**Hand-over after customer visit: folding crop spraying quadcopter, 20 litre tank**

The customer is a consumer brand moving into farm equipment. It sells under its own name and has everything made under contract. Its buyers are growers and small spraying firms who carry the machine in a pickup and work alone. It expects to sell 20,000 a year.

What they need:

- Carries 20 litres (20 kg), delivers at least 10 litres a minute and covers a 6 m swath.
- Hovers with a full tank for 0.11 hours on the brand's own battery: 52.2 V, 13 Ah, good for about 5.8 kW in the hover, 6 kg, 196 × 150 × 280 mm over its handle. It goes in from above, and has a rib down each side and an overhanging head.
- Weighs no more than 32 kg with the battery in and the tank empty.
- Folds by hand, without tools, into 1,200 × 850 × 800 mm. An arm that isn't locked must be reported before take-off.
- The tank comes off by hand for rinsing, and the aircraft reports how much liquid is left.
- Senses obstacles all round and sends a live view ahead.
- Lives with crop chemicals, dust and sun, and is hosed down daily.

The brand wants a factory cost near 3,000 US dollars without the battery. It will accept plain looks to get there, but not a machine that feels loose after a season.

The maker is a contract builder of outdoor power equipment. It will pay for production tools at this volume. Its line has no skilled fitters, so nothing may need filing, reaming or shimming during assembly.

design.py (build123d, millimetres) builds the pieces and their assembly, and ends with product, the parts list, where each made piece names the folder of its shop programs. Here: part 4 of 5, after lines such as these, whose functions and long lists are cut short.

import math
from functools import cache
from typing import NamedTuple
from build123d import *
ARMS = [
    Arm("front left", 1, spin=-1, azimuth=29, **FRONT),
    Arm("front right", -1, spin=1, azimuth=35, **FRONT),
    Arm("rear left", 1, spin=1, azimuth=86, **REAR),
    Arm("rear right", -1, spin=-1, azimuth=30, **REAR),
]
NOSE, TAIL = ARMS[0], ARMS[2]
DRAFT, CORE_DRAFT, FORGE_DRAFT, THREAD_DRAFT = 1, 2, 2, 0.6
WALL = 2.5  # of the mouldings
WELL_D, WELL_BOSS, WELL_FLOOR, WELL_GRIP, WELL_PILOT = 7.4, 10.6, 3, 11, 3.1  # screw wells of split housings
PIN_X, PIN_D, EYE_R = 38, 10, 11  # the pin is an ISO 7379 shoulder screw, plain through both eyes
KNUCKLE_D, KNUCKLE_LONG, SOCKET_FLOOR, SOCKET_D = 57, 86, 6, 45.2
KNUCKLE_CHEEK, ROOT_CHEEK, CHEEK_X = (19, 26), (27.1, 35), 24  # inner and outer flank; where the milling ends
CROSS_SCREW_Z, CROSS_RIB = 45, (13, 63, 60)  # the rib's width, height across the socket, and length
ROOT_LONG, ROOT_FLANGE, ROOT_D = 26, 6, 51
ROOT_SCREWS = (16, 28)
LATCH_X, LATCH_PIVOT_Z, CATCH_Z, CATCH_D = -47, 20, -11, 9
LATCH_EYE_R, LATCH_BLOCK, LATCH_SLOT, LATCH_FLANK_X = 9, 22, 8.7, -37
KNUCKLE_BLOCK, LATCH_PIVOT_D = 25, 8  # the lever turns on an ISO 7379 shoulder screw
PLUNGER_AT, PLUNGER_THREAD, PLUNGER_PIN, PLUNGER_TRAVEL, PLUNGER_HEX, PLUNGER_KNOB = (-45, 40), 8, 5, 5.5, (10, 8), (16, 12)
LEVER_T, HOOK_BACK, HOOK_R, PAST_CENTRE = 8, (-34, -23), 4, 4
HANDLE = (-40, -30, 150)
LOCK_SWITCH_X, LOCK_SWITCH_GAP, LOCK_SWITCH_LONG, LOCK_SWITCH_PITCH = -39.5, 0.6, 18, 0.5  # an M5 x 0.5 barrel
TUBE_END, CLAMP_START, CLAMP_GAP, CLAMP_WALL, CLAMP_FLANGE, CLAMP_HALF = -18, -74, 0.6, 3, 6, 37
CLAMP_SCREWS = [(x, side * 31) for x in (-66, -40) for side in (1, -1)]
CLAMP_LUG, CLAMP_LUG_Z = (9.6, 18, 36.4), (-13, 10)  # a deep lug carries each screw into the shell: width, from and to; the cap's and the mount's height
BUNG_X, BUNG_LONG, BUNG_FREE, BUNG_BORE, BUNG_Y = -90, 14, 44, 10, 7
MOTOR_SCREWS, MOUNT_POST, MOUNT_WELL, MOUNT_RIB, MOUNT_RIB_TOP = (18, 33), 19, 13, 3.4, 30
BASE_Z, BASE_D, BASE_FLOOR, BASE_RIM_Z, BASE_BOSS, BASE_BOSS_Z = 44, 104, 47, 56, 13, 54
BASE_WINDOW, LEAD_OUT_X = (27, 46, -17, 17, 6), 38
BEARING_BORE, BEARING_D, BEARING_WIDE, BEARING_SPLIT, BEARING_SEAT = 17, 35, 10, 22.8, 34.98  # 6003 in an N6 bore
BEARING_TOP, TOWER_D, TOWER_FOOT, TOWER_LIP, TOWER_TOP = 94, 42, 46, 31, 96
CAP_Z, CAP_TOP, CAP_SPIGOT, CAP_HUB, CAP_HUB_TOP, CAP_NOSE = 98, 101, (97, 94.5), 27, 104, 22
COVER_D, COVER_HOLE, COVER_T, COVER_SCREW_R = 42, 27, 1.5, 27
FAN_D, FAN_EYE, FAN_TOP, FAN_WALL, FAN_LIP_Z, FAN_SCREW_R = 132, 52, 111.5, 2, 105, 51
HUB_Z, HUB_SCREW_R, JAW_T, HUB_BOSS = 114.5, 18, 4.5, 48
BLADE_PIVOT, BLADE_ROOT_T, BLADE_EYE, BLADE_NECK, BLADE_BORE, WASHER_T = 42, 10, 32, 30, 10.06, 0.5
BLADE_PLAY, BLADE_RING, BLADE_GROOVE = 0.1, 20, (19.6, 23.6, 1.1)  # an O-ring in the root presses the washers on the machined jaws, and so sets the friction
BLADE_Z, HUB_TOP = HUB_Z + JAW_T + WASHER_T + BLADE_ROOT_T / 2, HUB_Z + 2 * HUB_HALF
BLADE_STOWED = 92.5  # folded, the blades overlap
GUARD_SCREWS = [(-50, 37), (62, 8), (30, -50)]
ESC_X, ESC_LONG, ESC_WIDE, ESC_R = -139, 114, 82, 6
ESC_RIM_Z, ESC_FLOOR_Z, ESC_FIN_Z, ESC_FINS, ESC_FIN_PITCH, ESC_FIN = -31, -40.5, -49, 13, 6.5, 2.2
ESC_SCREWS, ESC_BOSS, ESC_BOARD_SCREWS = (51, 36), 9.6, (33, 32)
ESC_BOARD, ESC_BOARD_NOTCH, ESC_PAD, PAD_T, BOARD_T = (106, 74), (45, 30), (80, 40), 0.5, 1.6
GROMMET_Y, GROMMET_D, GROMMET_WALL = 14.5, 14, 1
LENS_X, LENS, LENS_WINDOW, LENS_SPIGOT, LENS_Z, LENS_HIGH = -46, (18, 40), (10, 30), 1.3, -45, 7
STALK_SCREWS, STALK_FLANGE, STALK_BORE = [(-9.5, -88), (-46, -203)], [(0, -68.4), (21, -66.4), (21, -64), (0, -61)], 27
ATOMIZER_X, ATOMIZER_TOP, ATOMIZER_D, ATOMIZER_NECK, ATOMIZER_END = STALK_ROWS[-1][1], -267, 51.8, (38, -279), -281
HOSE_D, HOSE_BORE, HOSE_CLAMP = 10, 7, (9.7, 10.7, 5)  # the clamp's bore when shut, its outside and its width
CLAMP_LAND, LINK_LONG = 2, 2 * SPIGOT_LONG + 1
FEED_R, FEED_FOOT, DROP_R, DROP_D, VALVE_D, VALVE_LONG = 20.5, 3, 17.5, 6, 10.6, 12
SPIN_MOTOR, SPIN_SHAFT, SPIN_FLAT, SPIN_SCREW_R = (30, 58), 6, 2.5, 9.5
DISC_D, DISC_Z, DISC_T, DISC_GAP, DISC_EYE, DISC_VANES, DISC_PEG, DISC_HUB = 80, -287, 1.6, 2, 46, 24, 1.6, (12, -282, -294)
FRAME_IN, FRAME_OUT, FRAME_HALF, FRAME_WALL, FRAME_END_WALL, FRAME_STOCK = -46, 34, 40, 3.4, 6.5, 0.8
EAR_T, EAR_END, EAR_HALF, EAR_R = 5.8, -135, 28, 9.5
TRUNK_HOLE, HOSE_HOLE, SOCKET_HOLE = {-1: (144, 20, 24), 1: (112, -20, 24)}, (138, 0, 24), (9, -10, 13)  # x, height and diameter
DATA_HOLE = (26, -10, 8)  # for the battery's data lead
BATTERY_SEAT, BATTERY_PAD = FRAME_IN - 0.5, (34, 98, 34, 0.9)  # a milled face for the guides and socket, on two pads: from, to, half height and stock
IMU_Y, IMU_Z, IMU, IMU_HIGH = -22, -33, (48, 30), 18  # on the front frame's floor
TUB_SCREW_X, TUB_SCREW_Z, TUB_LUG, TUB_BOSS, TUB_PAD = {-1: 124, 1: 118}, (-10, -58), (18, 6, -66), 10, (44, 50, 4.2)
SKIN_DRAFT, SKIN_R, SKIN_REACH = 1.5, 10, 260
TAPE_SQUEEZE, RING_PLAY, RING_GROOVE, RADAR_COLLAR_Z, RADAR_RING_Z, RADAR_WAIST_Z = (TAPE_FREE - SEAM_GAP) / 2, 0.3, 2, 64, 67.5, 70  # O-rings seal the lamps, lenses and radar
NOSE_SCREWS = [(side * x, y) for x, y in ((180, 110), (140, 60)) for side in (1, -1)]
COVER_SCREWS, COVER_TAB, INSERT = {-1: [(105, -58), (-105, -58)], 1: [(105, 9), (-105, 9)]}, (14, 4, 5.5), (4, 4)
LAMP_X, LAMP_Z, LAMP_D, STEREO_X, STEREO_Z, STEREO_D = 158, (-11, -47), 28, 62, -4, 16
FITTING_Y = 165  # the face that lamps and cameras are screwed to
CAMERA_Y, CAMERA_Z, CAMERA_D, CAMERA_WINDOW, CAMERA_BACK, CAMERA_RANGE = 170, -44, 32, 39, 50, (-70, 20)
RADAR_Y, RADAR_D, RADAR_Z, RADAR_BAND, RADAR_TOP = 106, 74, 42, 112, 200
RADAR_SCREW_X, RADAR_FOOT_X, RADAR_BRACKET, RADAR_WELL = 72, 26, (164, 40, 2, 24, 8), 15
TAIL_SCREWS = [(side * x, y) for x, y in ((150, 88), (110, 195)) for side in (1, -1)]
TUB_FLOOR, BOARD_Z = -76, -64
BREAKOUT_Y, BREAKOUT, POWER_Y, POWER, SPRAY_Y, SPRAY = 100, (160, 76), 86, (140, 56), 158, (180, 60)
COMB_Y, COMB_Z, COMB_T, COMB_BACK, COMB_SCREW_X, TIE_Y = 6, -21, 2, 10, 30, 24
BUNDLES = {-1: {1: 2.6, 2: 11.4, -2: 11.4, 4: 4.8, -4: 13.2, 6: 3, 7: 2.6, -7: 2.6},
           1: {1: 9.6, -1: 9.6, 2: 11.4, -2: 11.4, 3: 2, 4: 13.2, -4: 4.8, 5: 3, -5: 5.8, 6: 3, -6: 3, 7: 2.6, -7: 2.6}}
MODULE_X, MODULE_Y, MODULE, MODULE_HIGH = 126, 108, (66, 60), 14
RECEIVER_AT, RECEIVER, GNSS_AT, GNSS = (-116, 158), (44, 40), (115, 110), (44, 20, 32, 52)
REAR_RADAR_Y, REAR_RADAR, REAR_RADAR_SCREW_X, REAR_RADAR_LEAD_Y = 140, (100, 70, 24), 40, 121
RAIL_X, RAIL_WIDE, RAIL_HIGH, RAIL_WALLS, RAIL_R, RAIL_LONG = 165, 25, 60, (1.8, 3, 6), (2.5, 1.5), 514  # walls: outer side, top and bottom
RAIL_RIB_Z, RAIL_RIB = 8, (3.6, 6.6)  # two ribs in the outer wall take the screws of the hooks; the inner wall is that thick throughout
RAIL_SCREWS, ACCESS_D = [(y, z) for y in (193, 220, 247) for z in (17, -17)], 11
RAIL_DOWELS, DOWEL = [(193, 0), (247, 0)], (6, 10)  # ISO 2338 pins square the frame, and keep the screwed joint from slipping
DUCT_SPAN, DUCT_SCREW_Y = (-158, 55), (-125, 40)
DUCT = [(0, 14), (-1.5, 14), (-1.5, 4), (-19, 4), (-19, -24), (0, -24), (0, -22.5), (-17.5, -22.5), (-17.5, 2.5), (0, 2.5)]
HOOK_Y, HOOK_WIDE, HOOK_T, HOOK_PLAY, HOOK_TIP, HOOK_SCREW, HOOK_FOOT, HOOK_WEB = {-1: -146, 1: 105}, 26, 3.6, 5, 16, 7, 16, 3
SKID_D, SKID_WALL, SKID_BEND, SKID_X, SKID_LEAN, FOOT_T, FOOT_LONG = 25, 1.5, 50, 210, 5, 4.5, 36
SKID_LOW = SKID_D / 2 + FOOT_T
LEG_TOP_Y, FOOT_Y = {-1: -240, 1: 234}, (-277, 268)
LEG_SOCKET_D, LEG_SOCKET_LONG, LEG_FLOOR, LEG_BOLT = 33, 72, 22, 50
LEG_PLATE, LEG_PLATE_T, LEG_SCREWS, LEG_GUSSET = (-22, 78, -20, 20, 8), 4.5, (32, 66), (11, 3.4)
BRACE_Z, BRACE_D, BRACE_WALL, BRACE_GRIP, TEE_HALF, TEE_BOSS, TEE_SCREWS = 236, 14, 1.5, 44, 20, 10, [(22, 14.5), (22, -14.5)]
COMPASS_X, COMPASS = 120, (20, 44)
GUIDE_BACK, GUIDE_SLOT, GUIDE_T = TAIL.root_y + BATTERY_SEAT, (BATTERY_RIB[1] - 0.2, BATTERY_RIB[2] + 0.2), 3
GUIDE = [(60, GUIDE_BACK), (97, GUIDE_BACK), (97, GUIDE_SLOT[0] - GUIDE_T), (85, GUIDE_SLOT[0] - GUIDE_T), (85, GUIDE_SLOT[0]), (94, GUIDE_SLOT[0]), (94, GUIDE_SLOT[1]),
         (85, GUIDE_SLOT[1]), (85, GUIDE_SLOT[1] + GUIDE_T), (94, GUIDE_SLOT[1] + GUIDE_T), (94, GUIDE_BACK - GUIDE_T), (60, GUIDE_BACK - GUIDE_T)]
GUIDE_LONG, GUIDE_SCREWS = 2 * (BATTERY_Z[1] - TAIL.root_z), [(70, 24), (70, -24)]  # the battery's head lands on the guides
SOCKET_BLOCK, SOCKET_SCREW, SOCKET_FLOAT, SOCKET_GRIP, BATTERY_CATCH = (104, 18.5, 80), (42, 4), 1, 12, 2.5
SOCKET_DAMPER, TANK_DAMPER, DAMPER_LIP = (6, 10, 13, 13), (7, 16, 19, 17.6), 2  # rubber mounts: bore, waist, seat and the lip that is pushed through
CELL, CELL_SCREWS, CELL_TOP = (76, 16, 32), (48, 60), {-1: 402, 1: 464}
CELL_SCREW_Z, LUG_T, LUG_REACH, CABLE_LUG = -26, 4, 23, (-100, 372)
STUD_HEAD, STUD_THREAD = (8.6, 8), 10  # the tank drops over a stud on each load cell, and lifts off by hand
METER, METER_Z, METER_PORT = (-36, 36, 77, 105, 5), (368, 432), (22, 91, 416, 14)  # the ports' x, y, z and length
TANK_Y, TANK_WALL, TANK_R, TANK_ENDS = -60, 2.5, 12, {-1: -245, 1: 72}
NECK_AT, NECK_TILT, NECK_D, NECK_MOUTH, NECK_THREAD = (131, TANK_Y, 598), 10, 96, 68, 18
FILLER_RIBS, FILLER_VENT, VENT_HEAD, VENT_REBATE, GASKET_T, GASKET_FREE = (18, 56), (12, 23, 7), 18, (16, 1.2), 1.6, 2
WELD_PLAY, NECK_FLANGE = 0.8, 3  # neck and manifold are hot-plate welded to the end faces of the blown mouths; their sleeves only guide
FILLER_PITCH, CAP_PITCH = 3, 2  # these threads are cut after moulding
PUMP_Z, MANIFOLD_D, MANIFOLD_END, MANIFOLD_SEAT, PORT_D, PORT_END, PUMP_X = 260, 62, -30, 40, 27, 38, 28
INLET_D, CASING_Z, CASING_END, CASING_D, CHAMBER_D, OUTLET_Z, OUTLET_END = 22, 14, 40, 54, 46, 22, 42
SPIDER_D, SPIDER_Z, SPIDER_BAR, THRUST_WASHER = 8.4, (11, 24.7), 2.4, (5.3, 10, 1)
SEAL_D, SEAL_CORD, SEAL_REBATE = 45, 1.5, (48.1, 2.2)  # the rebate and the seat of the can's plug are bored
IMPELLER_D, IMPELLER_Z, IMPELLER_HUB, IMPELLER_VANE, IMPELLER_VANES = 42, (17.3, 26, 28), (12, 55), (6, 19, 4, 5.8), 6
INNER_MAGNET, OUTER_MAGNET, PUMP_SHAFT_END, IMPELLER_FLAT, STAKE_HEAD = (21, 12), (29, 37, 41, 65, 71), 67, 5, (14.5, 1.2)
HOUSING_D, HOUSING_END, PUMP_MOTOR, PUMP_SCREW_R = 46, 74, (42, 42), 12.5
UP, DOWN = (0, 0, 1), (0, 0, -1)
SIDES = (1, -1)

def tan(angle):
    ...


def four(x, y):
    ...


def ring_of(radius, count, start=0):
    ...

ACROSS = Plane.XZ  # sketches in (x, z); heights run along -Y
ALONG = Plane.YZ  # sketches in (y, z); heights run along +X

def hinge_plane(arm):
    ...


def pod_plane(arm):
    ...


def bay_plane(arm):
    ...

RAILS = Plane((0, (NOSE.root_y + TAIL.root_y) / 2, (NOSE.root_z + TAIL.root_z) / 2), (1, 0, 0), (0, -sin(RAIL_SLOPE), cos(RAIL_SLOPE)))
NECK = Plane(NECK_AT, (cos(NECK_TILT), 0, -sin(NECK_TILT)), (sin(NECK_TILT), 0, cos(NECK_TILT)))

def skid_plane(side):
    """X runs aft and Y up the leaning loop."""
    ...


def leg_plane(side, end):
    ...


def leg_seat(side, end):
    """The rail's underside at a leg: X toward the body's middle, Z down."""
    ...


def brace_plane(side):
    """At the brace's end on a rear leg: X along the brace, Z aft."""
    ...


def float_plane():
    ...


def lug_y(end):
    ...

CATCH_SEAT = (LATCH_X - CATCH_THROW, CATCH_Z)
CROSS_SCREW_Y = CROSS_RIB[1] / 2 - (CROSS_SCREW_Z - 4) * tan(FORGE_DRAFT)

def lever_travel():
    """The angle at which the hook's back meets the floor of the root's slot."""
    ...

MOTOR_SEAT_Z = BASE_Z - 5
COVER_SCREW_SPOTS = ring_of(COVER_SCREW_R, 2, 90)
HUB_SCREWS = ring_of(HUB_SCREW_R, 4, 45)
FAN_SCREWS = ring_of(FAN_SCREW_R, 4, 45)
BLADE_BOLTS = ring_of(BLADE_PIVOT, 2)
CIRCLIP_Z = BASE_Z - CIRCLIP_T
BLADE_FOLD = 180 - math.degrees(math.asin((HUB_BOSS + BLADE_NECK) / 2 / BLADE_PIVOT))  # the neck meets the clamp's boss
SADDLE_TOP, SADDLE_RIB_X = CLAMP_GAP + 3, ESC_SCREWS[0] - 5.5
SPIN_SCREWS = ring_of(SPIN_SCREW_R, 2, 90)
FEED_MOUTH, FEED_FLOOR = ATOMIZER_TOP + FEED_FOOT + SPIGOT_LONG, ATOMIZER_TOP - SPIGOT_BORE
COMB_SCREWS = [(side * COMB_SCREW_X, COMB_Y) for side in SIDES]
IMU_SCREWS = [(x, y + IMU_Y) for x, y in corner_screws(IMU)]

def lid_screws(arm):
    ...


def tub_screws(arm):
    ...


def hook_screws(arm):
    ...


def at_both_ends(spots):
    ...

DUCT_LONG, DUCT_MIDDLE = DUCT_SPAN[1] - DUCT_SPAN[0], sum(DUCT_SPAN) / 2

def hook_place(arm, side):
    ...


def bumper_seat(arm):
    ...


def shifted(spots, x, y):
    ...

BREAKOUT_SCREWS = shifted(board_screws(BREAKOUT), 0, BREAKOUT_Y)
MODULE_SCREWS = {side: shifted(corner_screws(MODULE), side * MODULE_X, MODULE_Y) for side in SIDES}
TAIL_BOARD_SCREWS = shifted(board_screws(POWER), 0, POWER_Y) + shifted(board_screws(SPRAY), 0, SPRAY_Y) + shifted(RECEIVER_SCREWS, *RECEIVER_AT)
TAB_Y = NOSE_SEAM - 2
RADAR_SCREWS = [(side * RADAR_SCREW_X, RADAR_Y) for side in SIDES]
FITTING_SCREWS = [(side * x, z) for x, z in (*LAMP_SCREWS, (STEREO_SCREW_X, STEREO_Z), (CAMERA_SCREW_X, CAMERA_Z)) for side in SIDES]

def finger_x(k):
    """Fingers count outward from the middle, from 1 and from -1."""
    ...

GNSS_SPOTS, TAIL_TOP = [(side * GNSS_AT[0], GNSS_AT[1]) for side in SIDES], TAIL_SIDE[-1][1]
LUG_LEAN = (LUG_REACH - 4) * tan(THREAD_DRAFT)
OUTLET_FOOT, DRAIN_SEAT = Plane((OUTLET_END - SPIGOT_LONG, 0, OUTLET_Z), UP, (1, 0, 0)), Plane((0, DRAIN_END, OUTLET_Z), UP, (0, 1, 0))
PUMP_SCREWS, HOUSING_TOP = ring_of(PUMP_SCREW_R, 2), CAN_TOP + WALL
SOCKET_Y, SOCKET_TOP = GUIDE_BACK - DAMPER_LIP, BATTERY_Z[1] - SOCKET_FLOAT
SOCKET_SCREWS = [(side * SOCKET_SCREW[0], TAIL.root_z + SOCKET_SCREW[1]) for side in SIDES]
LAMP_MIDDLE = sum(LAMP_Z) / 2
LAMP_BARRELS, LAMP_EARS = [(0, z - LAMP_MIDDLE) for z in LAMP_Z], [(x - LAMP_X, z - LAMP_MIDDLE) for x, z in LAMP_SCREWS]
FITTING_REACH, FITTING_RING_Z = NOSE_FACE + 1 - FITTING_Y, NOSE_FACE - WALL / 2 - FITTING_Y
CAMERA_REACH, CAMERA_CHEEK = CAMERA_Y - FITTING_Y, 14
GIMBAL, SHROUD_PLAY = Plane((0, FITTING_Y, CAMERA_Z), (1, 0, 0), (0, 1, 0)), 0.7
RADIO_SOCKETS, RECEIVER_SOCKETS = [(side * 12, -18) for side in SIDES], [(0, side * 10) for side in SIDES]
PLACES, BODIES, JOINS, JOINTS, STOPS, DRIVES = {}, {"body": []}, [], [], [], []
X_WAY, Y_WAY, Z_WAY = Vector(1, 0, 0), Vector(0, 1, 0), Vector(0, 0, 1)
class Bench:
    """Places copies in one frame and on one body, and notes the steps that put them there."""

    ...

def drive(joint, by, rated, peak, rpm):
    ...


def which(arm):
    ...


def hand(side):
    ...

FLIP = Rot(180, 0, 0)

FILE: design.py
def build_frame(shop):
    for arm in (NOSE, TAIL):
        bay = shop.at(bay_plane(arm).location)
        frame = bay.put(f"{which(arm)} frame")
        lined = [("Trunk grommet", TRUNK_HOLE[arm.end], SIDES)]
        if arm is TAIL:
            lined += [("Trunk grommet", HOSE_HOLE, SIDES), ("Battery grommet", SOCKET_HOLE, SIDES), ("Data grommet", DATA_HOLE, [1])]
        for name, (x, z, _), sides in lined:
            for side in sides:
                bay.put(name, Pos(side * x, FRAME_IN, z) * ACROSS.location, -Y_WAY, 30, snap=frame)
    rails = shop.at(RAILS.location)
    for side in SIDES:
        for y, z in at_both_ends(RAIL_DOWELS):
            rails.put("Dowel", Plane((side * (RAIL_X - EAR_T), y, z), z_dir=X_WAY * side).location, X_WAY * side, 14, press="Front frame-1" if y < 0 else "Rear frame-1")
        rails.put(f"Rail {hand(side)}", way=X_WAY * side)
        rails.fasten("Screw M6x10", at_both_ends(RAIL_SCREWS), side * (RAIL_X + RAIL_RIB[0]), side, ALONG)
        rails.put("Cable duct", Pos(side * RAIL_X, DUCT_MIDDLE, 0) * Rot(0, 0, 90 - 90 * side), X_WAY * -side, 40)
        rails.fasten("Tapping screw 3.5x9.5", [(y, RAIL_RIB_Z) for y in DUCT_SCREW_Y], side * (RAIL_X + DUCT[1][0]), -side, ALONG)
        shop.put("Load cell", Pos(side * (RAIL_X - CELL[1] / 2), lug_y(1), CELL_TOP[1]) * Rot(0, 0, 90))
        shop.fasten("Screw M5x12", [(lug_y(1) + y, CELL_TOP[1] + CELL_SCREW_Z) for y in CELL_SCREWS], side * (RAIL_X + RAIL_RIB[0]), side, ALONG)
        for arm in (NOSE, TAIL):
            cradle = shop.at(hook_place(arm, side).location)
            hook = cradle.put(f"{which(arm)} arm hook", way=X_WAY)
            shop.fasten("Tapping screw 3.5x9.5", hook_screws(arm), side * (RAIL_X + RAIL_WIDE + HOOK_T - HOOK_SCREW * tan(THREAD_DRAFT)), side, ALONG)
            cradle.at(bumper_seat(arm).location).put("Bumper", travel=12, snap=hook)
    shop.put("Load cell", Pos(0, lug_y(-1), CELL_TOP[-1]) * Rot(0, 0, 180))
    shop.fasten("Screw M5x12", [(-x, CELL_TOP[-1] + CELL_SCREW_Z) for x in CELL_SCREWS], FRAME_IN + FRAME_WALL + 0.04 - NOSE.root_y, 1, ACROSS)
    for side in SIDES:
        shop.put("Battery guide", Pos(0, 0, TAIL.root_z) * Rot(0, 90 - 90 * side, 0), -Y_WAY, 40)
        shop.fasten("Button screw M5x10", [(side * x, TAIL.root_z + z) for x, z in GUIDE_SCREWS], -GUIDE[-1][1], 1, ACROSS)
    floating = shop.aside()
    socket = floating.put("Battery socket")
    for x, z in SOCKET_SCREWS:
        floating.put("Socket damper", Pos(x, GUIDE_BACK, z) * ACROSS.location, Y_WAY, 20, snap=socket)
    shop.fit("battery socket", floating, -Y_WAY, 20)
    shop.fasten("Shoulder screw 6x16", SOCKET_SCREWS, SOCKET_GRIP + DAMPER_LIP - SOCKET_Y, 1, ACROSS)
    for arm in ARMS:
        root = shop.at(hinge_plane(arm).location)
        root.put("Lock switch", Pos(LOCK_SWITCH_X, 0, HOOK_BACK[1] - LOCK_SWITCH_GAP), travel=30)
        wall = FRAME_END_WALL + (arm.root_z + 4 - root.point(LOCK_SWITCH_X, 0, 0).Z) * tan(DRAFT)
        root.fasten("Switch nut", [(LOCK_SWITCH_X, 0)], -ROOT_LONG - wall, -1)
        root.put("Hinge root")
        root.fasten("Screw M6x12", four(*ROOT_SCREWS), ROOT_FLANGE - ROOT_LONG)


def build_landing_gear(shop):
    skids = {}
    for side in SIDES:
        loop = shop.aside()
        flat = loop.at(skid_plane(side).location)
        skids[side] = flat.put("Skid")
        for end in SIDES:
            leg = loop.at(leg_plane(side, end).location)
            leg.put(f"Leg socket {'rear' if end > 0 else 'front'} {hand(side)}", way=DOWN)
            seat = LEG_SOCKET_D / 2 - (LEG_BOLT - 4) * tan(DRAFT)
            leg.fasten("Screw M5x40", [(0, LEG_BOLT)], side * seat, side, ALONG)
            leg.fasten("Lock nut M5", [(0, LEG_BOLT)], -side * seat, -side, ALONG)
        for y in FOOT_Y:
            loop.put("Foot", Pos(flat.point(y, SKID_LOW, 0)), DOWN, 30, glue=skids[side])
        shop.fit(f"{hand(side)} skid", loop, -RAILS.z_dir)
        for end in SIDES:
            shop.fasten("Screw M6x12", [(x, 0) for x in LEG_SCREWS], LEG_PLATE_T, 1, leg_seat(side, end))
    bar = shop.aside(Pos(0, *tuple(brace_plane(1).origin)[1:]))
    brace = bar.put("Brace")
    bar.put("Compass", Pos(COMPASS_X, 0, 0) * ALONG.location, X_WAY, clamp=brace)
    shop.fit("brace", bar, brace_plane(1).z_dir, 60)
    for side in SIDES:
        tee = shop.at(brace_plane(side).location)
        for half in SIDES:
            JOINS.append([tee.put(f"Brace clamp {hand(side * half)}", Rot(90 - 90 * half, 0, 0), Z_WAY * half, 20, clamp=brace), skids[side], "clamp"])
        tee.fasten("Tapping screw 3.5x13", TEE_SCREWS, side * (CLAMP_GAP + CLAMP_WALL), side)


def bolt_tub(bay, arm):
    bay.put("Nose tub" if arm is NOSE else "Tail tub", way=Y_WAY)
    for screw, z in zip(("Button screw M4x10", "Button screw M4x12"), TUB_SCREW_Z):
        bay.fasten(screw, [spot for spot in tub_screws(arm) if spot[1] == z], -FRAME_OUT - TUB_PAD[2] - (3 - z) * tan(SKIN_DRAFT), -1, ACROSS)
    bay.put("Tie comb", Pos(0, COMB_Y, COMB_Z) * Rot(0, 0, 180))
    bay.fasten("Button screw M3x8", COMB_SCREWS, COMB_Z + COMB_T)


def set_inserts(bench, way, shell):
    for spot in COVER_SCREWS[way]:
        bench.put("Insert", ACROSS.location * Pos(*spot, 0.06 - TAB_Y) * FLIP, Y_WAY, 20, press=shell)  # melted in by its knurl


def build_bays(shop):
    nose, tail = shop.at(bay_plane(NOSE).location), shop.at(bay_plane(TAIL).location)
    nose.put("Inertial module", Pos(0, IMU_Y, IMU_Z))
    nose.fasten("Button screw M3x8", IMU_SCREWS, IMU_Z + BOARD_T)
    bolt_tub(nose, NOSE)
    set_inserts(nose, -1, "Nose tub-1")
    nose.put("Breakout board", Pos(0, BREAKOUT_Y, BOARD_Z))
    nose.put("Radio module", Pos(-MODULE_X, MODULE_Y, BOARD_Z))
    nose.fasten("Tapping screw 2.9x9.5", BREAKOUT_SCREWS + MODULE_SCREWS[-1], BOARD_Z + BOARD_T)
    nose.put("Flight board", Pos(MODULE_X, MODULE_Y, BOARD_Z))
    nose.put("Avionics cover", Pos(MODULE_X, MODULE_Y, BOARD_Z + BOARD_T))
    nose.fasten("Tapping screw 2.9x9.5", MODULE_SCREWS[1], BOARD_Z + BOARD_T + FAN_WALL)
    bolt_tub(tail, TAIL)
    tail.put("Rear radar", Pos(0, REAR_RADAR_Y, TUB_FLOOR), DOWN)
    tail.fasten("Button screw M4x8", shifted(ring_of(REAR_RADAR_SCREW_X, 2), 0, REAR_RADAR_Y), TUB_FLOOR + WALL)
    tail.put("Power board", Pos(0, POWER_Y, BOARD_Z))
    tail.put("Spray board", Pos(0, SPRAY_Y, BOARD_Z))
    tail.put("Satellite receiver", Pos(*RECEIVER_AT, BOARD_Z))
    tail.fasten("Tapping screw 2.9x9.5", TAIL_BOARD_SCREWS, BOARD_Z + BOARD_T)


def close_bays(shop):
    nose, tail = shop.at(bay_plane(NOSE).location), shop.at(bay_plane(TAIL).location)
    for bay, arm in ((nose, NOSE), (tail, TAIL)):
        bay.put(f"{which(arm)} cable strip", glue="Nose tub-1" if arm is NOSE else "Tail tub-1")
        bay.put(f"{which(arm)} frame lid", Pos(0, 0, FRAME_HALF))
        bay.fasten("Button screw M3x8", lid_screws(arm), FRAME_HALF + WALL)

    cover = nose.aside()
    cover.put("Cover tape", way=-Y_WAY, glue=cover.put("Front cover"))
    for side in SIDES:
        lamp = cover.aside(Plane((side * LAMP_X, FITTING_Y, LAMP_MIDDLE), X_WAY * side, Y_WAY).location)
        unit = lamp.step([lamp.copy("Spotlight"), *(lamp.copy("Spotlight lens", Pos(*spot, FITTING_REACH)) for spot in LAMP_BARRELS)], DOWN)[0]
        for spot in LAMP_BARRELS:
            lamp.put("Spotlight seal", Pos(*spot, FITTING_RING_Z), travel=10, snap=unit)
        cover.fit(f"{hand(-side)} spotlight", lamp, -Y_WAY)
    eyes = cover.aside(Plane((0, FITTING_Y, STEREO_Z), X_WAY, Y_WAY).location)
    unit = eyes.put("Stereo camera")
    for spot in ring_of(STEREO_X, 2):
        eyes.put("Stereo seal", Pos(*spot, FITTING_RING_Z), travel=10, snap=unit)
    cover.fit("stereo camera", eyes, -Y_WAY)
    cover.put("Camera tape", way=Y_WAY, travel=20, glue="Front cover-1")
    gimbal = cover.at(GIMBAL.location)
    drive("camera", gimbal.step([gimbal.copy("Camera drive"), gimbal.copy("Camera head", Pos(0, 0, CAMERA_REACH), "camera")], DOWN), 0.03, 0.08, 15)
    gimbal.hinge("camera", "body", (0, 0, CAMERA_REACH), X_WAY, range=CAMERA_RANGE)
    cover.fasten("Tapping screw 2.9x9.5", FITTING_SCREWS, 3 - FITTING_Y, 1, ACROSS)
    nose.fit("front cover", cover, Y_WAY)
    nose.fasten("Button screw M3x8", COVER_SCREWS[-1], -TAB_Y - WELL_FLOOR, -1, ACROSS)

    mast = nose.aside(Pos(0, RADAR_Y, 0))
    mast.put("Radar seal", Pos(0, 0, RADAR_RING_Z), DOWN, 30, snap=mast.put("Radar"))
    mast.put("Radar bracket", Pos(0, 0, RADAR_Z - RADAR_BRACKET[2]), DOWN)
    mast.fasten("Button screw M4x8", ring_of(RADAR_FOOT_X, 2), RADAR_Z - RADAR_BRACKET[2], -1)
    mast.put("Radome", Pos(0, 0, RADAR_BAND), glue="Radar-1")
    hood = nose.aside()
    set_inserts(hood, 1, hood.put("Nose hood"))
    hood.put("Nose tape", way=DOWN, glue="Nose hood-1")
    hood.fit("radar", mast, DOWN, 220)
    hood.fasten("Button screw M4x12", RADAR_SCREWS, RADAR_Z + WALL)
    hood.fasten("Lock nut M4", RADAR_SCREWS, RADAR_Z - RADAR_BRACKET[2], -1)
    nose.fit("nose hood", hood, UP)
    nose.fasten("Tapping screw 3.5x13", NOSE_SCREWS, WELL_FLOOR)
    nose.fasten("Button screw M3x8", COVER_SCREWS[1], -TAB_Y - WELL_FLOOR, -1, ACROSS)

    hood = tail.aside()
    hood.put("Tail tape", way=DOWN, glue=hood.put("Tail hood"))
    for spot in GNSS_SPOTS:
        hood.put("Satellite antenna", Pos(*spot, TAIL_TOP))
    hood.fasten("Thin nut M12", GNSS_SPOTS, TAIL_TOP - WALL, -1)
    tail.fit("tail hood", hood, UP)
    tail.fasten("Tapping screw 3.5x13", TAIL_SCREWS, WELL_FLOOR)

def build_motor(pod, arm):
    spinning = f"{arm.name} rotor"
    rotor = pod.aside(Rot(0, 0, arm.azimuth), spinning)
    cap = rotor.put("Rotor cap")
    shaft = rotor.put("Rotor shaft", press=cap)
    magnets = rotor.put("Magnet ring", way=DOWN, glue=cap)
    rotor.put("Cooling cover")
    rotor.fasten("Button screw M3x8", FAN_SCREWS, CAP_TOP + FAN_WALL)
    rotor.put("Preload washer", Pos(0, 0, BEARING_TOP), DOWN)
    motor = pod.aside()
    base = motor.put("Motor base")
    for z in (BEARING_TOP - BEARING_WIDE, BASE_Z):
        if z == BASE_Z:
            motor.put("Bearing spacer", Pos(0, 0, z + BEARING_WIDE), DOWN)
        rings = motor.step([motor.copy("Bearing outer ring", Pos(0, 0, z)), motor.copy("Bearing inner ring", Pos(0, 0, z), spinning)], DOWN)
        JOINS.extend([[rings[0], base, "press"], [rings[1], shaft, "press"]])  # the inner rings are a push fit, which the preload can shift
    stator = motor.put("Stator", glue=base)
    motor.fit(spinning, rotor, UP)
    motor.at(body=spinning).put("Circlip", Pos(0, 0, CIRCLIP_Z), DOWN, snap=shaft)
    motor.put("Bearing cover", Pos(0, 0, BASE_Z - COVER_T), DOWN)
    motor.fasten("Button screw M3x6", COVER_SCREW_SPOTS, BASE_Z - COVER_T, -1)
    mount = motor.put("Motor mount", way=DOWN)
    motor.fasten("Screw M6x14", four(*MOTOR_SCREWS), MOTOR_SEAT_Z, -1)
    pod.fit(f"{arm.name} motor", motor, UP)
    pod.hinge(spinning, pod.body, axis=Z_WAY * arm.spin)
    drive(spinning, [stator, magnets], 10, 17, 2500)  # unloaded speed; hovering takes 8 N m at 1,400 rpm, and the peak gives 290 N at 2,050 rpm
    return mount


def build_controller(pod, arm, tube):
    box = pod.at(Pos(ESC_X, 0, 0))
    unit = box.aside()
    case = unit.put("Controller case")
    unit.put(f"{which(arm)} lamp lens", Pos(LENS_X, 0, LENS_Z), DOWN, glue=case)
    unit.put("Thermal pad", Pos(2, 0, ESC_FLOOR_Z), glue=case)
    unit.put("Controller board", Pos(0, 0, ESC_FLOOR_Z + PAD_T))
    unit.fasten("Button screw M3x6", four(*ESC_BOARD_SCREWS), ESC_FLOOR_Z + PAD_T + BOARD_T)
    unit.put("Controller seal")
    unit.put("Controller lid", clamp=tube)
    unit.fasten("Tapping screw 3.5x22", four(*ESC_SCREWS), ESC_FLOOR_Z - WALL, -1)
    box.fit(f"{arm.name} controller", unit, DOWN)
    box.put("Controller saddle", clamp=tube)
    box.fasten("Tapping screw 3.5x13", four(*ESC_SCREWS), SADDLE_TOP)


def push_on_hose(tail, copy):
    end = tail.put("Hose end", travel=20, press=copy)  # this is one piece with the hose that runs on from it
    tail.put("Ear clamp", Pos(0, 0, CLAMP_LAND), travel=20, crimp=end)


def build_stalk(pod, arm):
    spinning = f"{hand(arm.side)} disc"
    head = pod.aside(Pos(ATOMIZER_X, 0, 0))
    body = head.put("Atomizer body")
    drive(spinning, head.step([head.copy("Atomizer motor", Pos(0, 0, ATOMIZER_TOP)), head.copy("Atomizer shaft", body=spinning)], UP), 0.11, 0.2, 14000)
    head.hinge(spinning, pod.body)  # its rated torque flings 6 litres a minute at 6,500 rpm, and its power 2 litres at 14,000
    head.fasten("Button screw M3x8", SPIN_SCREWS, ATOMIZER_TOP - 3, -1)
    feed = head.at(Pos(FEED_R, 0, ATOMIZER_TOP + FEED_FOOT))
    link = feed.put("Link hose", press=body)
    for z in (CLAMP_LAND, LINK_LONG - CLAMP_LAND - HOSE_CLAMP[2]):
        feed.put("Ear clamp", Pos(0, 0, z), crimp=link)
    push_on_hose(feed.at(Pos(0, 0, LINK_LONG + VALVE_LONG)), feed.put("Drip valve", Pos(0, 0, LINK_LONG), press=link))
    discs = head.aside(body=spinning)
    discs.put("Upper disc", Pos(0, 0, DISC_Z + DISC_T + DISC_GAP), weld=discs.put("Lower disc"))
    head.fit(spinning, discs, DOWN)
    head.at(body=spinning).fasten("Screw M3x8", [(0, 0)], DISC_HUB[2], -1)
    stalk = pod.aside()
    stalk.put("Stalk boss half")
    stalk.fit(f"{hand(arm.side)} atomizer", head, -Y_WAY)
    stalk.put("Stalk screw half", way=-Y_WAY)
    stalk.fasten("Tapping screw 3.5x13", STALK_SCREWS, WELL_FLOOR, 1, ACROSS)
    pod.fit(f"{hand(arm.side)} stalk", stalk, -Y_WAY)


def build_arm(shop, arm):
    folding, latching, safety, number = f"{arm.name} arm", f"{arm.name} latch", f"{arm.name} safety catch", ARMS.index(arm) + 1
    whole = shop.aside(body=folding)
    root, pod = whole.at(hinge_plane(arm).location), whole.at(pod_plane(arm).location)
    upper = -1 if hinge_plane(arm).y_dir.Z > 0 else 1
    knuckle = root.put("Arm knuckle")
    for side in SIDES:
        root.put("Hinge bush", Pos(PIN_X, side * KNUCKLE_CHEEK[1], 0) * Rot(-90 * side, 0, 0), Y_WAY * side, press=knuckle)
    washer = root.put("Wave washer", ACROSS.location * Pos(LATCH_X, LATCH_PIVOT_Z, LATCH_SLOT / 2 - 0.58), -X_WAY)
    latch = root.at(Pos(0, LATCH_SLOT / 2 - 0.04, 0), latching)
    lever = latch.put("Latch lever", ACROSS.location, -X_WAY)
    latch.put("Latch grip", Pos(sum(HANDLE[:2]) / 2, -LEVER_T / 2, HANDLE[2]), glue=lever)
    root.fasten("Shoulder screw 8x25", [(LATCH_X, LATCH_PIVOT_Z)], upper * KNUCKLE_BLOCK / 2, upper, ACROSS)
    root.fasten("Lock nut M6", [(LATCH_X, LATCH_PIVOT_Z)], -upper * KNUCKLE_BLOCK / 2, -upper, ACROSS)
    seat = root.at(ACROSS.location * Pos(*PLUNGER_AT, upper * KNUCKLE_BLOCK / 2) * Rot(90 - 90 * upper, 0, 0))
    plunger = seat.step([seat.copy("Plunger body"), seat.copy("Plunger pin", body=safety)], UP, 16)
    JOINTS.append({"name": safety, "type": "slide", "on": folding, "moves": safety, "at": seat.point(0, 0, 0), "axis": seat.way(UP), "range": [0, PLUNGER_TRAVEL], "holds_by": plunger})
    tube = root.put(f"Arm tube {arm.name}", glue=knuckle)
    for side in SIDES:
        root.fasten("Button screw M5x10", [(0, CROSS_SCREW_Z)], side * CROSS_SCREW_Y, side, ACROSS)
    pod.put(f"{which(arm)} cable bung", Pos(BUNG_X, 0, 0) * ALONG.location, X_WAY, press=tube)
    JOINS.append([build_motor(pod, arm), tube, "clamp"])
    pod.put("Mount cap", way=DOWN, clamp=tube)
    pod.fasten("Screw M5x25", CLAMP_SCREWS, CLAMP_LUG_Z[0], -1)  # 3 N m
    build_controller(pod, arm, tube)
    pod.put("Guard boss half", way=Y_WAY, clamp=tube)
    if arm.end > 0:
        build_stalk(pod, arm)
    else:
        pod.put("Aerial", way=-Y_WAY)
    pod.put("Guard screw half", way=-Y_WAY, clamp=tube)
    pod.fasten("Tapping screw 3.5x13", GUARD_SCREWS, WELL_FLOOR, 1, ACROSS)

    fixed = shop.at(hinge_plane(arm).location)
    fixed.fit(folding, whole, UP, 80)
    fixed.fasten("Shoulder screw 10x70", [(PIN_X, 0)], upper * ROOT_CHEEK[1], upper, ACROSS)
    fixed.fasten("Lock nut M8", [(PIN_X, 0)], -upper * ROOT_CHEEK[1], -upper, ACROSS)
    catch = fixed.put("Catch pin", ACROSS.location * Pos(*CATCH_SEAT, -LATCH_SLOT / 2), -Y_WAY, 34)
    fixed.fasten("Lock nut M6", [CATCH_SEAT], -LATCH_BLOCK / 2, -1, ACROSS)
    fixed.hinge(folding, "body", (PIN_X, 0, 0), Y_WAY, range=[0, arm.fold], after=ready_to_fold(arm), holds_by=[lever, catch])
    # the washer holds the lever open; shut, it is past centre and pinned by the safety catch
    fixed.hinge(latching, folding, (LATCH_X, 0, LATCH_PIVOT_Z), -Y_WAY, range=[0, lever_travel()], after={safety: PLUNGER_TRAVEL}, holds_by=[washer, lever])
    STOPS.extend([{"joint": folding, "at": 0, "between": [knuckle, f"Hinge root-{number}"]},
                  {"joint": folding, "at": arm.fold, "between": [tube, f"{which(arm)} arm hook-{SIDES.index(arm.side) + 1}"]},
                  {"joint": latching, "at": 0, "between": [lever, catch]},
                  {"joint": latching, "at": lever_travel(), "between": [lever, f"Hinge root-{number}"]}])


def ready_to_fold(arm):
    """The latch is open and both blades lie along the arm. The front arm on a side folds before the rear one."""
    pose = {f"{arm.name} safety catch": PLUNGER_TRAVEL, f"{arm.name} latch": lever_travel(), f"{arm.name} rotor": arm.spin * (90 + arm.side * arm.park - arm.azimuth),
            f"{arm.name} blade 1": BLADE_STOWED, f"{arm.name} blade 2": -BLADE_STOWED}
    if arm.end > 0:
        ahead = ARMS[ARMS.index(arm) - 2]
        pose |= ready_to_fold(ahead) | {f"{ahead.name} arm": ahead.fold}
    return pose


def build_propeller(shop, arm):
    spinning, turning = f"{arm.name} rotor", "anticlockwise" if arm.spin > 0 else "clockwise"
    hub = shop.aside(pod_plane(arm).location * Rot(0, 0, arm.azimuth), spinning)
    hub.put("Blade clamp", Pos(0, 0, HUB_Z))
    for k in (1, 2):
        pivot = hub.at(Rot(0, 0, 180 * (k - 1)) * Pos(BLADE_PIVOT, 0, BLADE_Z))
        washer = pivot.put("Blade washer", Pos(0, 0, -BLADE_ROOT_T / 2 - WASHER_T))
        swinging = pivot.at(body=f"{arm.name} blade {k}")
        moulding = swinging.aside()
        core = moulding.put(f"Blade core {turning}")
        blade = moulding.put(f"Blade {turning}", overmould=core)
        moulding.put("Blade bush", press=blade)
        swinging.fit(f"{arm.name} bushed blade {k}", moulding, UP)
        swinging.put("Blade friction ring", Pos(0, 0, BLADE_ROOT_T / 2 + (BLADE_PLAY - BLADE_GROOVE[2]) / 2))
        pivot.put("Blade washer", Pos(0, 0, BLADE_ROOT_T / 2 + BLADE_PLAY))
        pivot.hinge(f"{arm.name} blade {k}", spinning, range=[-BLADE_FOLD, BLADE_FOLD], holds_by=[washer, blade])
    hub.put("Blade clamp", Pos(0, 0, HUB_TOP) * FLIP)
    hub.fasten("Shoulder screw 10x20", BLADE_BOLTS, HUB_TOP)
    hub.fasten("Lock nut M8", BLADE_BOLTS, HUB_Z, -1)
    rotor = shop.at(hub.place, spinning)
    rotor.fit(f"{arm.name} propeller", hub, UP, 40)
    rotor.fasten("Button screw M5x30", HUB_SCREWS, HUB_TOP)


def build_pump(tank, side):
    spinning = f"{hand(side)} pump"
    pump = tank.at(pump_plane(side).location)
    push_on_hose(pump.at(OUTLET_FOOT.location), pump.put(f"Pump casing {hand(side)}", weld="Manifold-1"))
    if side < 0:
        pump.at(DRAIN_SEAT.location).put("Drain cock")
    pump.put("Pump seal", Pos(0, 0, CASING_END - SEAL_REBATE[1] + SEAL_CORD / 2))
    wet = pump.aside()
    wet.put("Spindle", way=DOWN, overmould=wet.put("Pump can"))
    wheel = wet.aside(body=spinning)
    impeller = wheel.put("Impeller")
    JOINS.append([impeller, wheel.put("Impeller magnet"), "stake"])
    wheel.put("Impeller bush", Pos(0, 0, IMPELLER_Z[1]), DOWN, press=impeller)
    wet.fit(f"{hand(side)} impeller", wheel, DOWN)
    wet.put("Thrust washer", Pos(0, 0, SPIDER_Z[1]), DOWN)
    pump.fit(f"{hand(side)} wet end", wet, UP)
    dry = pump.aside()
    dry.put("Pump housing")
    unit = dry.step([dry.copy("Pump motor", Pos(0, 0, HOUSING_END)), dry.copy("Pump shaft", body=spinning)], UP)
    dry.fasten("Button screw M3x6", PUMP_SCREWS, HOUSING_END - WALL, -1)
    driver = dry.at(body=spinning)  # cup and impeller are one body, as magnets couple them through the wall of the can
    driver.put("Magnet cup", way=DOWN)
    driver.fasten("Button screw M3x6", [(0, 0)], OUTER_MAGNET[3], -1)
    dry.put("Pump collar", Pos(0, 0, HOUSING_TOP))
    pump.fit(f"{hand(side)} pump drive", dry, UP)
    pump.hinge(spinning, "body")
    drive(spinning, unit, 0.09, 0.2, 9000)  # 1.7 bar; 6 litres a minute lose 1.4 bar on the way to the disc


def pump_plane(side):
    return Plane((side * PUMP_X, TANK_Y, PUMP_Z), Y_WAY, X_WAY * side)


def build_tank(shop):
    tank = shop.aside()
    shell = tank.put("Tank")
    seats = [(side * (RAIL_X - CELL[1] / 2), 1, CELL_TOP[1]) for side in SIDES] + [(0, -1, CELL_TOP[-1])]
    for x, end, z in seats:
        lug = tank.put("Front tank lug" if end < 0 else "Rear tank lug", Plane((x, TANK_ENDS[end], z + DAMPER_LIP), UP, Y_WAY * end).location, Y_WAY * end, weld=shell)
        shop.put("Tank stud", Pos(x, lug_y(end), z), travel=STUD_THREAD + 2, snap=tank.put("Tank damper", Pos(x, lug_y(end), z), DOWN, 10, snap=lug))
    for x, z in ((0, METER_Z[1]), CABLE_LUG):
        tank.put("Meter lug", Plane((x, TANK_ENDS[1], z), UP, Y_WAY).location, Y_WAY, weld=shell)
    tank.put("Flow meter", way=Y_WAY)
    face = METER_Z[1] + LUG_T - LUG_LEAN
    tank.put("Washer M5", Pos(0, lug_y(1), face), travel=14)
    tank.fasten("Screw M5x12", [(0, lug_y(1))], face + 1)
    level = tank.at(float_plane().location)
    JOINS.append([level.step([level.copy("Float bung"), level.copy("Float switch")], UP)[0], shell, "press"])
    sump = tank.at(Pos(0, TANK_Y, PUMP_Z))
    sump.put("Manifold", way=DOWN, weld=shell)
    sump.put("Strainer", way=DOWN)
    sump.put("Strainer gasket", Pos(0, 0, MANIFOLD_END - GASKET_T), DOWN)
    sump.put("Strainer cap", Pos(0, 0, MANIFOLD_END - GASKET_T) * FLIP, DOWN)
    for side in SIDES:
        build_pump(tank, side)
    neck = tank.at(NECK.offset(NECK_FLANGE).location)
    neck.put("Filler neck", weld=shell)
    gasket = neck.put("Filler gasket")
    lid = neck.aside(Pos(0, 0, GASKET_T), "filler cap")
    cap = lid.put("Filler cap")
    lid.put("Vent seal", Pos(0, 0, 3 - VENT_REBATE[1] / 2))
    lid.step([lid.copy("Vent"), lid.copy("Vent duckbill")], UP)
    lid.fasten("Thin nut M12", [(0, 0)], 0, -1)
    neck.fit("filler cap", lid, UP)
    JOINTS.append({"name": "filler cap", "type": "screw", "on": "body", "moves": "filler cap", "at": NECK.origin, "axis": NECK.z_dir, "pitch": FILLER_PITCH,
                   "range": [0, 360 * NECK_THREAD / FILLER_PITCH], "comes_out": True, "holds_by": [gasket, cap]})
    shop.fit("tank", tank, UP, 400)


def build_aircraft():
    shop = Bench()
    build_frame(shop)
    build_landing_gear(shop)
    build_bays(shop)
    for arm in ARMS:
        build_arm(shop, arm)
    close_bays(shop)
    build_tank(shop)
    for arm in ARMS:
        build_propeller(shop, arm)
    shop.put("Battery", travel=300, snap="Battery socket-1")
    return shop.steps


def copies(name, piece):
    return [place * piece for place in PLACES[name]]

# ---------------------------------------------------------------- Wiring and hoses

VOLTS, ROTOR_AMPS, SPRAY_AMPS = 52.2, 26, 7  # hovering with a full tank
TRUNK_AMPS = 2 * ROTOR_AMPS + 1
BATTERY_AMPS = TRUNK_AMPS + 2 * ROTOR_AMPS + SPRAY_AMPS
PHASE_AMPS = 36
MAINS, MOTOR_BUS, SENSOR_PORT = ["GND", "VBAT"], ["MOTORS_H", "MOTORS_L", "GND"], ["+12V", "SENSORS_H", "SENSORS_L", "GND"]
VIDEO = ["VIDEO_P", "VIDEO_N"]
CORE_PORT = ["+12V_FLIGHT", *SENSOR_PORT[1:]]
FLIGHT_PORT = CORE_PORT + MOTOR_BUS + ["RADIO_TX", "RADIO_RX", "LEFT_LOCK", "RIGHT_LOCK", "LAMPS", "CELL_CLOCK", "FRONT_DATA", "GND"]
TRUNK_PORT = MOTOR_BUS + SENSOR_PORT[1:]
CELL_PORT = ["+3V3", "{}_P", "{}_N", "GND", ""]  # five ways, one empty, so that load cells and 12 V sensors don't fit each other's sockets
METER_NETS, FLOAT_NETS = ["+12V", "LEFT_FLOW", "RIGHT_FLOW", "GND"], ["FLOAT", "GND"]


def handed(name, family, nets):
    """A socket for each side; {} in a net stands for the side."""
    return {f"{hand(side)} {name}": (family, [net.format(hand(side).upper()) for net in nets]) for side in SIDES}


def studs(name):
    return {f"{name} plus": ("ring M5", ["VBAT"]), f"{name} minus": ("ring M5", ["GND"])}


def far_end(nets):
    """A bus's ground is tied to the plane through 100 ohms at its far end, so that it carries no motor current."""
    return ["BUS_GND" if net == "GND" else net for net in nets]


ARM_SOCKETS, LOCK_SOCKETS = handed("arm", "XT90", MAINS), handed("lock", "GH", ["+12V", "{}_LOCK", "GND"])
PUMP_NETS = [net for _, nets in handed("pump", "", ["V_{}_PUMP", "{}_PUMP", "GND"]).values() for net in nets]
# Each board's sockets in the order J1, J2 and on: the family, and the net on each pin
SOCKETS = {
    "Controller board": {"plus": ("solder", ["VBAT"]), "minus": ("solder", ["GND"]), **{f"phase {k}": ("solder", [f"PHASE_{k}"]) for k in "ABC"}, "bus": ("GH", far_end(MOTOR_BUS))},
    "Power board": {**studs("battery"), **studs("trunk"), **ARM_SOCKETS, "spray": ("XT30", ["GND", "VSPRAY"])},
    "Breakout board": {**studs("trunk"), **ARM_SOCKETS, **LOCK_SOCKETS, **handed("bus", "GH", MOTOR_BUS), **handed("lamp", "XH", ["V_{}_LAMP", "LAMPS", "GND"]),
                       "trunk": ("XH", TRUNK_PORT), "flight": ("GH", FLIGHT_PORT), "radio": ("GH", ["+12V", "RADIO_TX", "RADIO_RX", "GND", *VIDEO]),
                       "camera": ("GH", SENSOR_PORT + VIDEO), "stereo": ("GH", ["+12V_B", *SENSOR_PORT[1:]]), "radar": ("XH", ["+12V_B", *SENSOR_PORT[1:]]),
                       "load cell": ("GH", [net.format("FRONT") for net in CELL_PORT]), "inertial": ("GH", CORE_PORT)},
    "Spray board": {"supply": ("XT30", ["GND", "VSPRAY"]), **LOCK_SOCKETS, **handed("arm", "XH", MOTOR_BUS + ["V_{}_DISC", "{}_DISC", "{}_SPEED", "GND"]),
                    **handed("cell", "GH", CELL_PORT), "tank": ("XH", PUMP_NETS + METER_NETS + FLOAT_NETS), "trunk": ("XH", far_end(TRUNK_PORT)),
                    "radar": ("GH", SENSOR_PORT), "compass": ("GH", SENSOR_PORT), "receiver": ("GH", SENSOR_PORT), "battery": ("GH", SENSOR_PORT[1:3])},
    "Flight board": {"breakout": ("GH", FLIGHT_PORT)},
}
FINE, SMALL = "AWG26 PTFE", "AWG22 silicone"
COLOURS = {"GND": "black", "H": "yellow", "L": "green", "P": "yellow", "N": "green", "A": "yellow", "B": "blue", "C": "brown"}
HARNESSES = []


def colour(net):
    return "red" if net.startswith(("+", "V_", "VB", "VF", "VS")) else COLOURS.get(net.rpartition("_")[2], "white")


class Loom:
    """One harness. Each wire takes the next free pin of its net at both ends."""

    def __init__(self, name, after):
        self.name, self.ends, self.holds, self.runs, self.wires, self.cables, self.free = name.capitalize(), {}, {}, [], [], [], {}
        HARNESSES.append({"name": self.name, "after": after, "ends": self.ends, "holds": self.holds, "runs": self.runs, "wires": self.wires, "cables": self.cables})

    def plug(self, end, board, socket, number=1, **more):
        family, nets = SOCKETS[board][socket]
        self.ends[end] = {"board": f"{board}-{number}", "ref": f"J{list(SOCKETS[board]).index(socket) + 1}", **({"by": family} if "ring" in family else {}), **more}
        self.free[end] = list(nets)
        return nets

    def lead(self, end, copy, frame, at, out, by="lead", **more):
        self.ends[end] = {"on": copy, "by": by, "at": frame.point(*at), "out": frame.way(out), **more}

    def couple(self, end, other, frame, at, out, by, **more):
        """An inline pair; the other harness leaves it the opposite way."""
        for loom, mate, way in ((self, other, 1), (other, self, -1)):
            loom.ends[end] = {"by": by, "at": frame.point(*at), "out": frame.way(out) * way, "mates": f"{mate.name}.{end}", **more}

    def hold(self, name, frame, at, along, **by):
        self.holds[name] = {**by, "at": frame.point(*at), "along": frame.way(along)}

    def tie(self, name, arm, finger, **more):
        self.hold(name, bay_of(arm), (finger_x(finger), TIE_Y, COMB_Z + COMB_T + BUNDLES[arm.end][finger] / 2), Y_WAY, tie="Tie comb-1" if arm.end < 0 else "Tie comb-2", **more)

    def run(self, *via, **more):
        self.runs.append({"via": list(via), **more})

    def pin(self, end, net):
        pins = self.free.setdefault(end, [])
        if net not in pins:
            pins.append(net)
        number = pins.index(net)
        pins[number] = None
        return f"{end}.{number + 1}"

    def wire(self, start, end, nets, size=FINE, amps=0.05):
        for net in filter(None, nets):
            supply = colour(net) in ("red", "black") or "PHASE" in net
            self.wires.append([net, self.pin(start, net), self.pin(end, net), f"{size if supply else FINE} {colour(net)}", amps if supply else 0.05])

    def cable(self, start, end, kind, d):
        self.cables.append({"kind": kind, "d": d, "from": start, "to": end})

    def bus(self, start, end, nets):
        """A CAN pair and its ground, twisted under a screen."""
        cores = [[net if net == far else f"{net}>{far}", *(self.pin(*at).rpartition(".")[2] for at in ((start, net), (end, far))), colour(net), 0.05] for net, far in zip(nets, far_end(nets))]
        self.cables.append({"kind": BUS_CABLE[0], "d": BUS_CABLE[1], "from": start, "to": end, "cores": cores})


WORLD, ON_RAILS = Bench(), Bench(RAILS.location)
COAX, HOSE = ("coax RG178", 1.8), (f"white TPE hose, bore {HOSE_BORE}", HOSE_D)
BUS_CABLE = ("3x0.14 screened twisted PTFE cable", 2.4)
MODULE_TOP = BOARD_Z + MODULE_HIGH
# Free lengths that differ between nose and tail. The run through the hinge carries the slack for folding.
ARM_RUNS = {-1: dict(power=77, signal=80, hinge=975, lock=80), 1: dict(power=90, signal=140, hinge=885, lock=155)}


def bay_of(arm):
    return Bench(bay_plane(arm).location)


def led(frame, *points):
    return [frame.point(*point) for point in points]


def through_frame(arm, side, shift=(0, 0)):
    """From inside a frame member out through its trunk hole."""
    x, z, _ = TRUNK_HOLE[arm.end]
    return led(bay_of(arm), *[(side * arm.end * (x + shift[0]), FRAME_IN + y, z + shift[1]) for y in (10, -8)])


def wire_arm(arm):
    number, side, near, fitted = ARMS.index(arm) + 1, hand(arm.side), arm.side * arm.end, f"@{arm.name} arm"
    bay, root, pod, pair = bay_of(arm), Bench(hinge_plane(arm).location), Bench(pod_plane(arm).location), SIDES.index(arm.side) + 1
    controller, bung, inside = f"Controller board-{number}", f"{which(arm)} cable bung-{pair}", ESC_X + ESC_LONG / 2 - 2

    loom, long = Loom(f"{arm.name} arm", controller), ARM_RUNS[arm.end]
    loom.plug("power", "Breakout board" if arm.end < 0 else "Power board", f"{side} arm", after=fitted)
    nets = loom.plug("signal", *(("Breakout board", f"{side} bus") if arm.end < 0 else ("Spray board", f"{side} arm")), after=fitted, keyed="label")
    loom.tie("comb", arm, near * 2, after=fitted)
    loom.hold("bung", pod, (BUNG_X, -BUNG_Y, 0), X_WAY, by=bung)
    loom.hold("fork", pod, (inside, -GROMMET_Y, ESC_RIM_Z), X_WAY)
    loom.run("power", long["power"], "comb")
    loom.run("signal", long["signal"], "comb")
    loom.run("comb", long["hinge"], *led(bay, (near * 20, -8, -6), (near * 55, -30, 18), (near * 115, -28, 4)), *led(root, (0, 0, -ROOT_LONG), (0, 0, KNUCKLE_LONG)), "bung", cover="braid")
    loom.run("bung", 210, *led(pod, (-20, -7, 3), (2, -10, -17), (-20, -GROMMET_Y, -37)), "fork", cover="braid")
    for end, slant in (("plus", -0.1), ("minus", 0.1)):
        loom.wire("power", end, loom.plug(end, "Controller board", end, number, out=pod.way((1, slant, 0.3))), "AWG10 silicone", ROTOR_AMPS)
        loom.run("fork", 27, end)
    loom.plug("bus", "Controller board", "bus", number)
    loom.bus("signal", "bus", MOTOR_BUS)
    loom.run("fork", 56, *led(pod, (ESC_X + 31, -26, ESC_RIM_Z + 14)), "bus")
    if arm.end < 0:
        x, y = RADIO_SOCKETS[SIDES.index(near)]
        loom.lead("radio", "Radio module-1", bay, (x - MODULE_X, y + MODULE_Y, MODULE_TOP + 5), UP, "SMA", after=fitted)
        loom.lead("aerial", f"Aerial-{pair}", pod, (0, 0, STALK_FLANGE[-1][1]), UP)
        loom.cable("radio", "aerial", *COAX)
        loom.run("radio", 195, *led(bay, (-70, 80, 14)), "comb")
        loom.run("bung", 145, *led(pod, (-15, 0, -4)), "aerial")
    else:
        loom.lead("disc", f"Atomizer motor-{pair}", pod, (ATOMIZER_X + 8, 0, ATOMIZER_TOP + SPIN_MOTOR[1]), UP)
        loom.wire("signal", "disc", nets[len(MOTOR_BUS):], SMALL, SPRAY_AMPS / 4)
        loom.run("bung", 295, *led(pod, (-16, -2, -12), (-5, -3, -45), (0, -7, -88), (-8, -3, -135), (-31, 0, -190)), "disc", cover="sleeve")

        hose = Loom(f"{side} spray hose", f"@{side} disc")
        _, y, z, port = METER_PORT
        hose.lead("meter", "Flow meter-1", WORLD, (arm.side * (METER[1] + port), y, z), X_WAY * arm.side, "fitting", after="@tank")
        hose.lead("valve", f"Drip valve-{pair}", pod, (ATOMIZER_X + FEED_R, 0, FEED_MOUTH + LINK_LONG + VALVE_LONG), UP, "fitting")
        hose.hold("bung", pod, (BUNG_X, BUNG_Y, 0), X_WAY, by=bung)
        hose.cable("meter", "valve", *HOSE)
        hose.run("meter", 970, *led(bay, (near * 120, -190, -8), (near * 128, -120, 24), (near * HOSE_HOLE[0], FRAME_IN, 0)), *led(root, (10, 0, -10), (10, 0, KNUCKLE_LONG)), "bung")
        hose.run("bung", 309, *led(pod, (-30, 3, 0), (2, 2, -35), (5, 2, -88), (0, 1, -135), (-18, 0, -180)), "valve")

    motor, phases = Loom(f"{arm.name} motor", controller), Loom(f"{arm.name} phases", controller)
    motor.lead("coils", f"Stator-{number}", pod, (LEAD_OUT_X, 0, BASE_Z), DOWN, row=pod.way(Y_WAY))
    phases.couple("bullets", motor, pod, (-24, 18, -35), -X_WAY, "bullet", row=pod.way(Y_WAY), pitch=7, body=f"{arm.name} arm", amps=100, mm2=6)
    motor.wire("coils", "bullets", [f"PHASE_{k}" for k in "ABC"], "AWG10 silicone", PHASE_AMPS)
    motor.run("coils", 120, *led(pod, (39, 8, 0), (26, 15, -28)), "bullets")
    phases.hold("fork", pod, (inside, GROMMET_Y, ESC_RIM_Z), X_WAY)
    phases.run("bullets", 48, "fork")
    for k, slant, tail in (("A", 0, 34), ("B", 0.3, 34), ("C", 0.7, 39)):
        phases.wire("bullets", k, phases.plug(k, "Controller board", f"phase {k}", number, out=pod.way((1, slant, 0.3))), "AWG10 silicone", PHASE_AMPS)
        phases.run("fork", tail, k)

    lock = Loom(f"{arm.name} lock", "Spray board-1")
    lock.lead("switch", f"Lock switch-{number}", root, (LOCK_SWITCH_X, 0, HOOK_BACK[1] - LOCK_SWITCH_GAP - LOCK_SWITCH_LONG), DOWN)
    lock.wire("board", "switch", lock.plug("board", "Breakout board" if arm.end < 0 else "Spray board", f"{side} lock", fitted_in_place=True), amps=0.01)
    lock.tie("comb", arm, near * 7)
    lock.run("switch", 85, *led(bay, (near * 95, 0, -4)), "comb", long["lock"], "board", cover="sleeve")

def wire_body():
    nose, tail = bay_of(NOSE), bay_of(TAIL)
    for pole, side in (("plus", 1), ("minus", -1)):
        loom = Loom(f"battery {pole}", "Spray board-1")
        loom.lead("socket", "Battery socket-1", tail, (side * SOCKET_HOLE[0], BATTERY_SEAT - DAMPER_LIP, SOCKET_HOLE[1]), Y_WAY)
        loom.wire("socket", "stud", loom.plug("stud", "Power board", f"battery {pole}", out=tail.way(-Y_WAY), mm2=25), "AWG4 silicone", BATTERY_AMPS)
        loom.tie("comb", TAIL, side)
        loom.run("socket", 75, "comb", 116, "stud", cover="braid")

    loom = Loom("battery data", "Spray board-1")
    loom.lead("socket", "Battery socket-1", tail, (DATA_HOLE[0], BATTERY_SEAT - DAMPER_LIP, DATA_HOLE[1]), Y_WAY)
    loom.wire("board", "socket", loom.plug("board", "Spray board", "battery", fitted_in_place=True))
    loom.tie("comb", TAIL, 3)
    loom.run("socket", 76, "comb", 190, "board", cover="twisted")

    loom = Loom("inertial lead", "Spray board-1")
    loom.lead("module", "Inertial module-1", nose, (finger_x(1), IMU_Y + IMU[1] / 2, IMU_Z + IMU_HIGH - 2), Y_WAY)
    loom.wire("board", "module", loom.plug("board", "Breakout board", "inertial"))
    loom.tie("comb", NOSE, 1)
    loom.run("module", 31, "comb", 75, "board", cover="twisted")

    for side in SIDES:
        loom = Loom("power trunk" if side > 0 else "bus trunk", "Spray board-1")
        for name, arm in (("tail", TAIL), ("nose", NOSE)):
            loom.tie(name, arm, side * arm.end * 4)
        duct = led(ON_RAILS, *[(side * (RAIL_X - 9), y, -10) for y in (DUCT_SPAN[1] + 10, DUCT_MIDDLE, DUCT_SPAN[0] + 15)], (side * (RAIL_X - 16), DUCT_SPAN[0] - 20, -4))
        loom.run("tail", 835, *through_frame(TAIL, side, (3, -4)), *duct, *through_frame(NOSE, side, (4, 0))[::-1], "nose", cover="braid")
        for pole in ("plus", "minus") if side > 0 else ():
            for name, board, bay in (("tail", "Power board", tail), ("nose", "Breakout board", nose)):
                nets = loom.plug(f"{name} {pole}", board, f"trunk {pole}", out=bay.way(-Y_WAY))
                loom.run(f"{name} {pole}", 95, name)
            loom.wire(f"tail {pole}", f"nose {pole}", nets, "AWG8 silicone", TRUNK_AMPS)
    loom.plug("spray", "Spray board", "trunk")
    loom.plug("breakout", "Breakout board", "trunk")
    for nets in (MOTOR_BUS, SENSOR_PORT[1:]):
        loom.bus("breakout", "spray", nets)
    loom.run("spray", 140, "tail")
    loom.run("breakout", 90, "nose")

    fixed_end = CELL[0] - 10
    for number, (arm, side, long) in enumerate(((TAIL, 1, 135), (TAIL, -1, 150), (NOSE, -1, 90)), 1):
        loom = Loom(f"load cell {number}", "Spray board-1")
        loom.lead("cell", f"Load cell-{number}", Bench(PLACES["Load cell"][number - 1]), (fixed_end, 0, -8), X_WAY)
        loom.wire("board", "cell", loom.plug("board", *(("Breakout board", "load cell") if arm is NOSE else ("Spray board", f"{hand(side)} cell"))))
        loom.tie("comb", arm, side * arm.end * 6)
        loom.run("board", long, "comb", 215, *through_frame(arm, side, (-5, 6)), "cell", cover="sleeve")

    loom = Loom("compass", "Spray board-1")
    leg, bar = Bench(leg_plane(1, 1).location), Bench(Pos(0, *tuple(brace_plane(1).origin)[1:]))
    loom.lead("compass", "Compass-1", bar, (COMPASS_X + 14, 0, COMPASS[0] / 2), UP)
    loom.wire("board", "compass", loom.plug("board", "Spray board", "compass"))
    loom.hold("leg", leg, (-SKID_D / 2 - 1.3, 0, LEG_SOCKET_LONG + 30), UP, tie="Skid-1")
    loom.tie("comb", TAIL, 5)
    loom.run("board", 215, "comb", 255, *through_frame(TAIL, 1, (-8, -1)), *led(leg, (-45, 0, 10), (-21, 0, LEG_SOCKET_LONG)), "leg", 80, "compass", cover="sleeve")
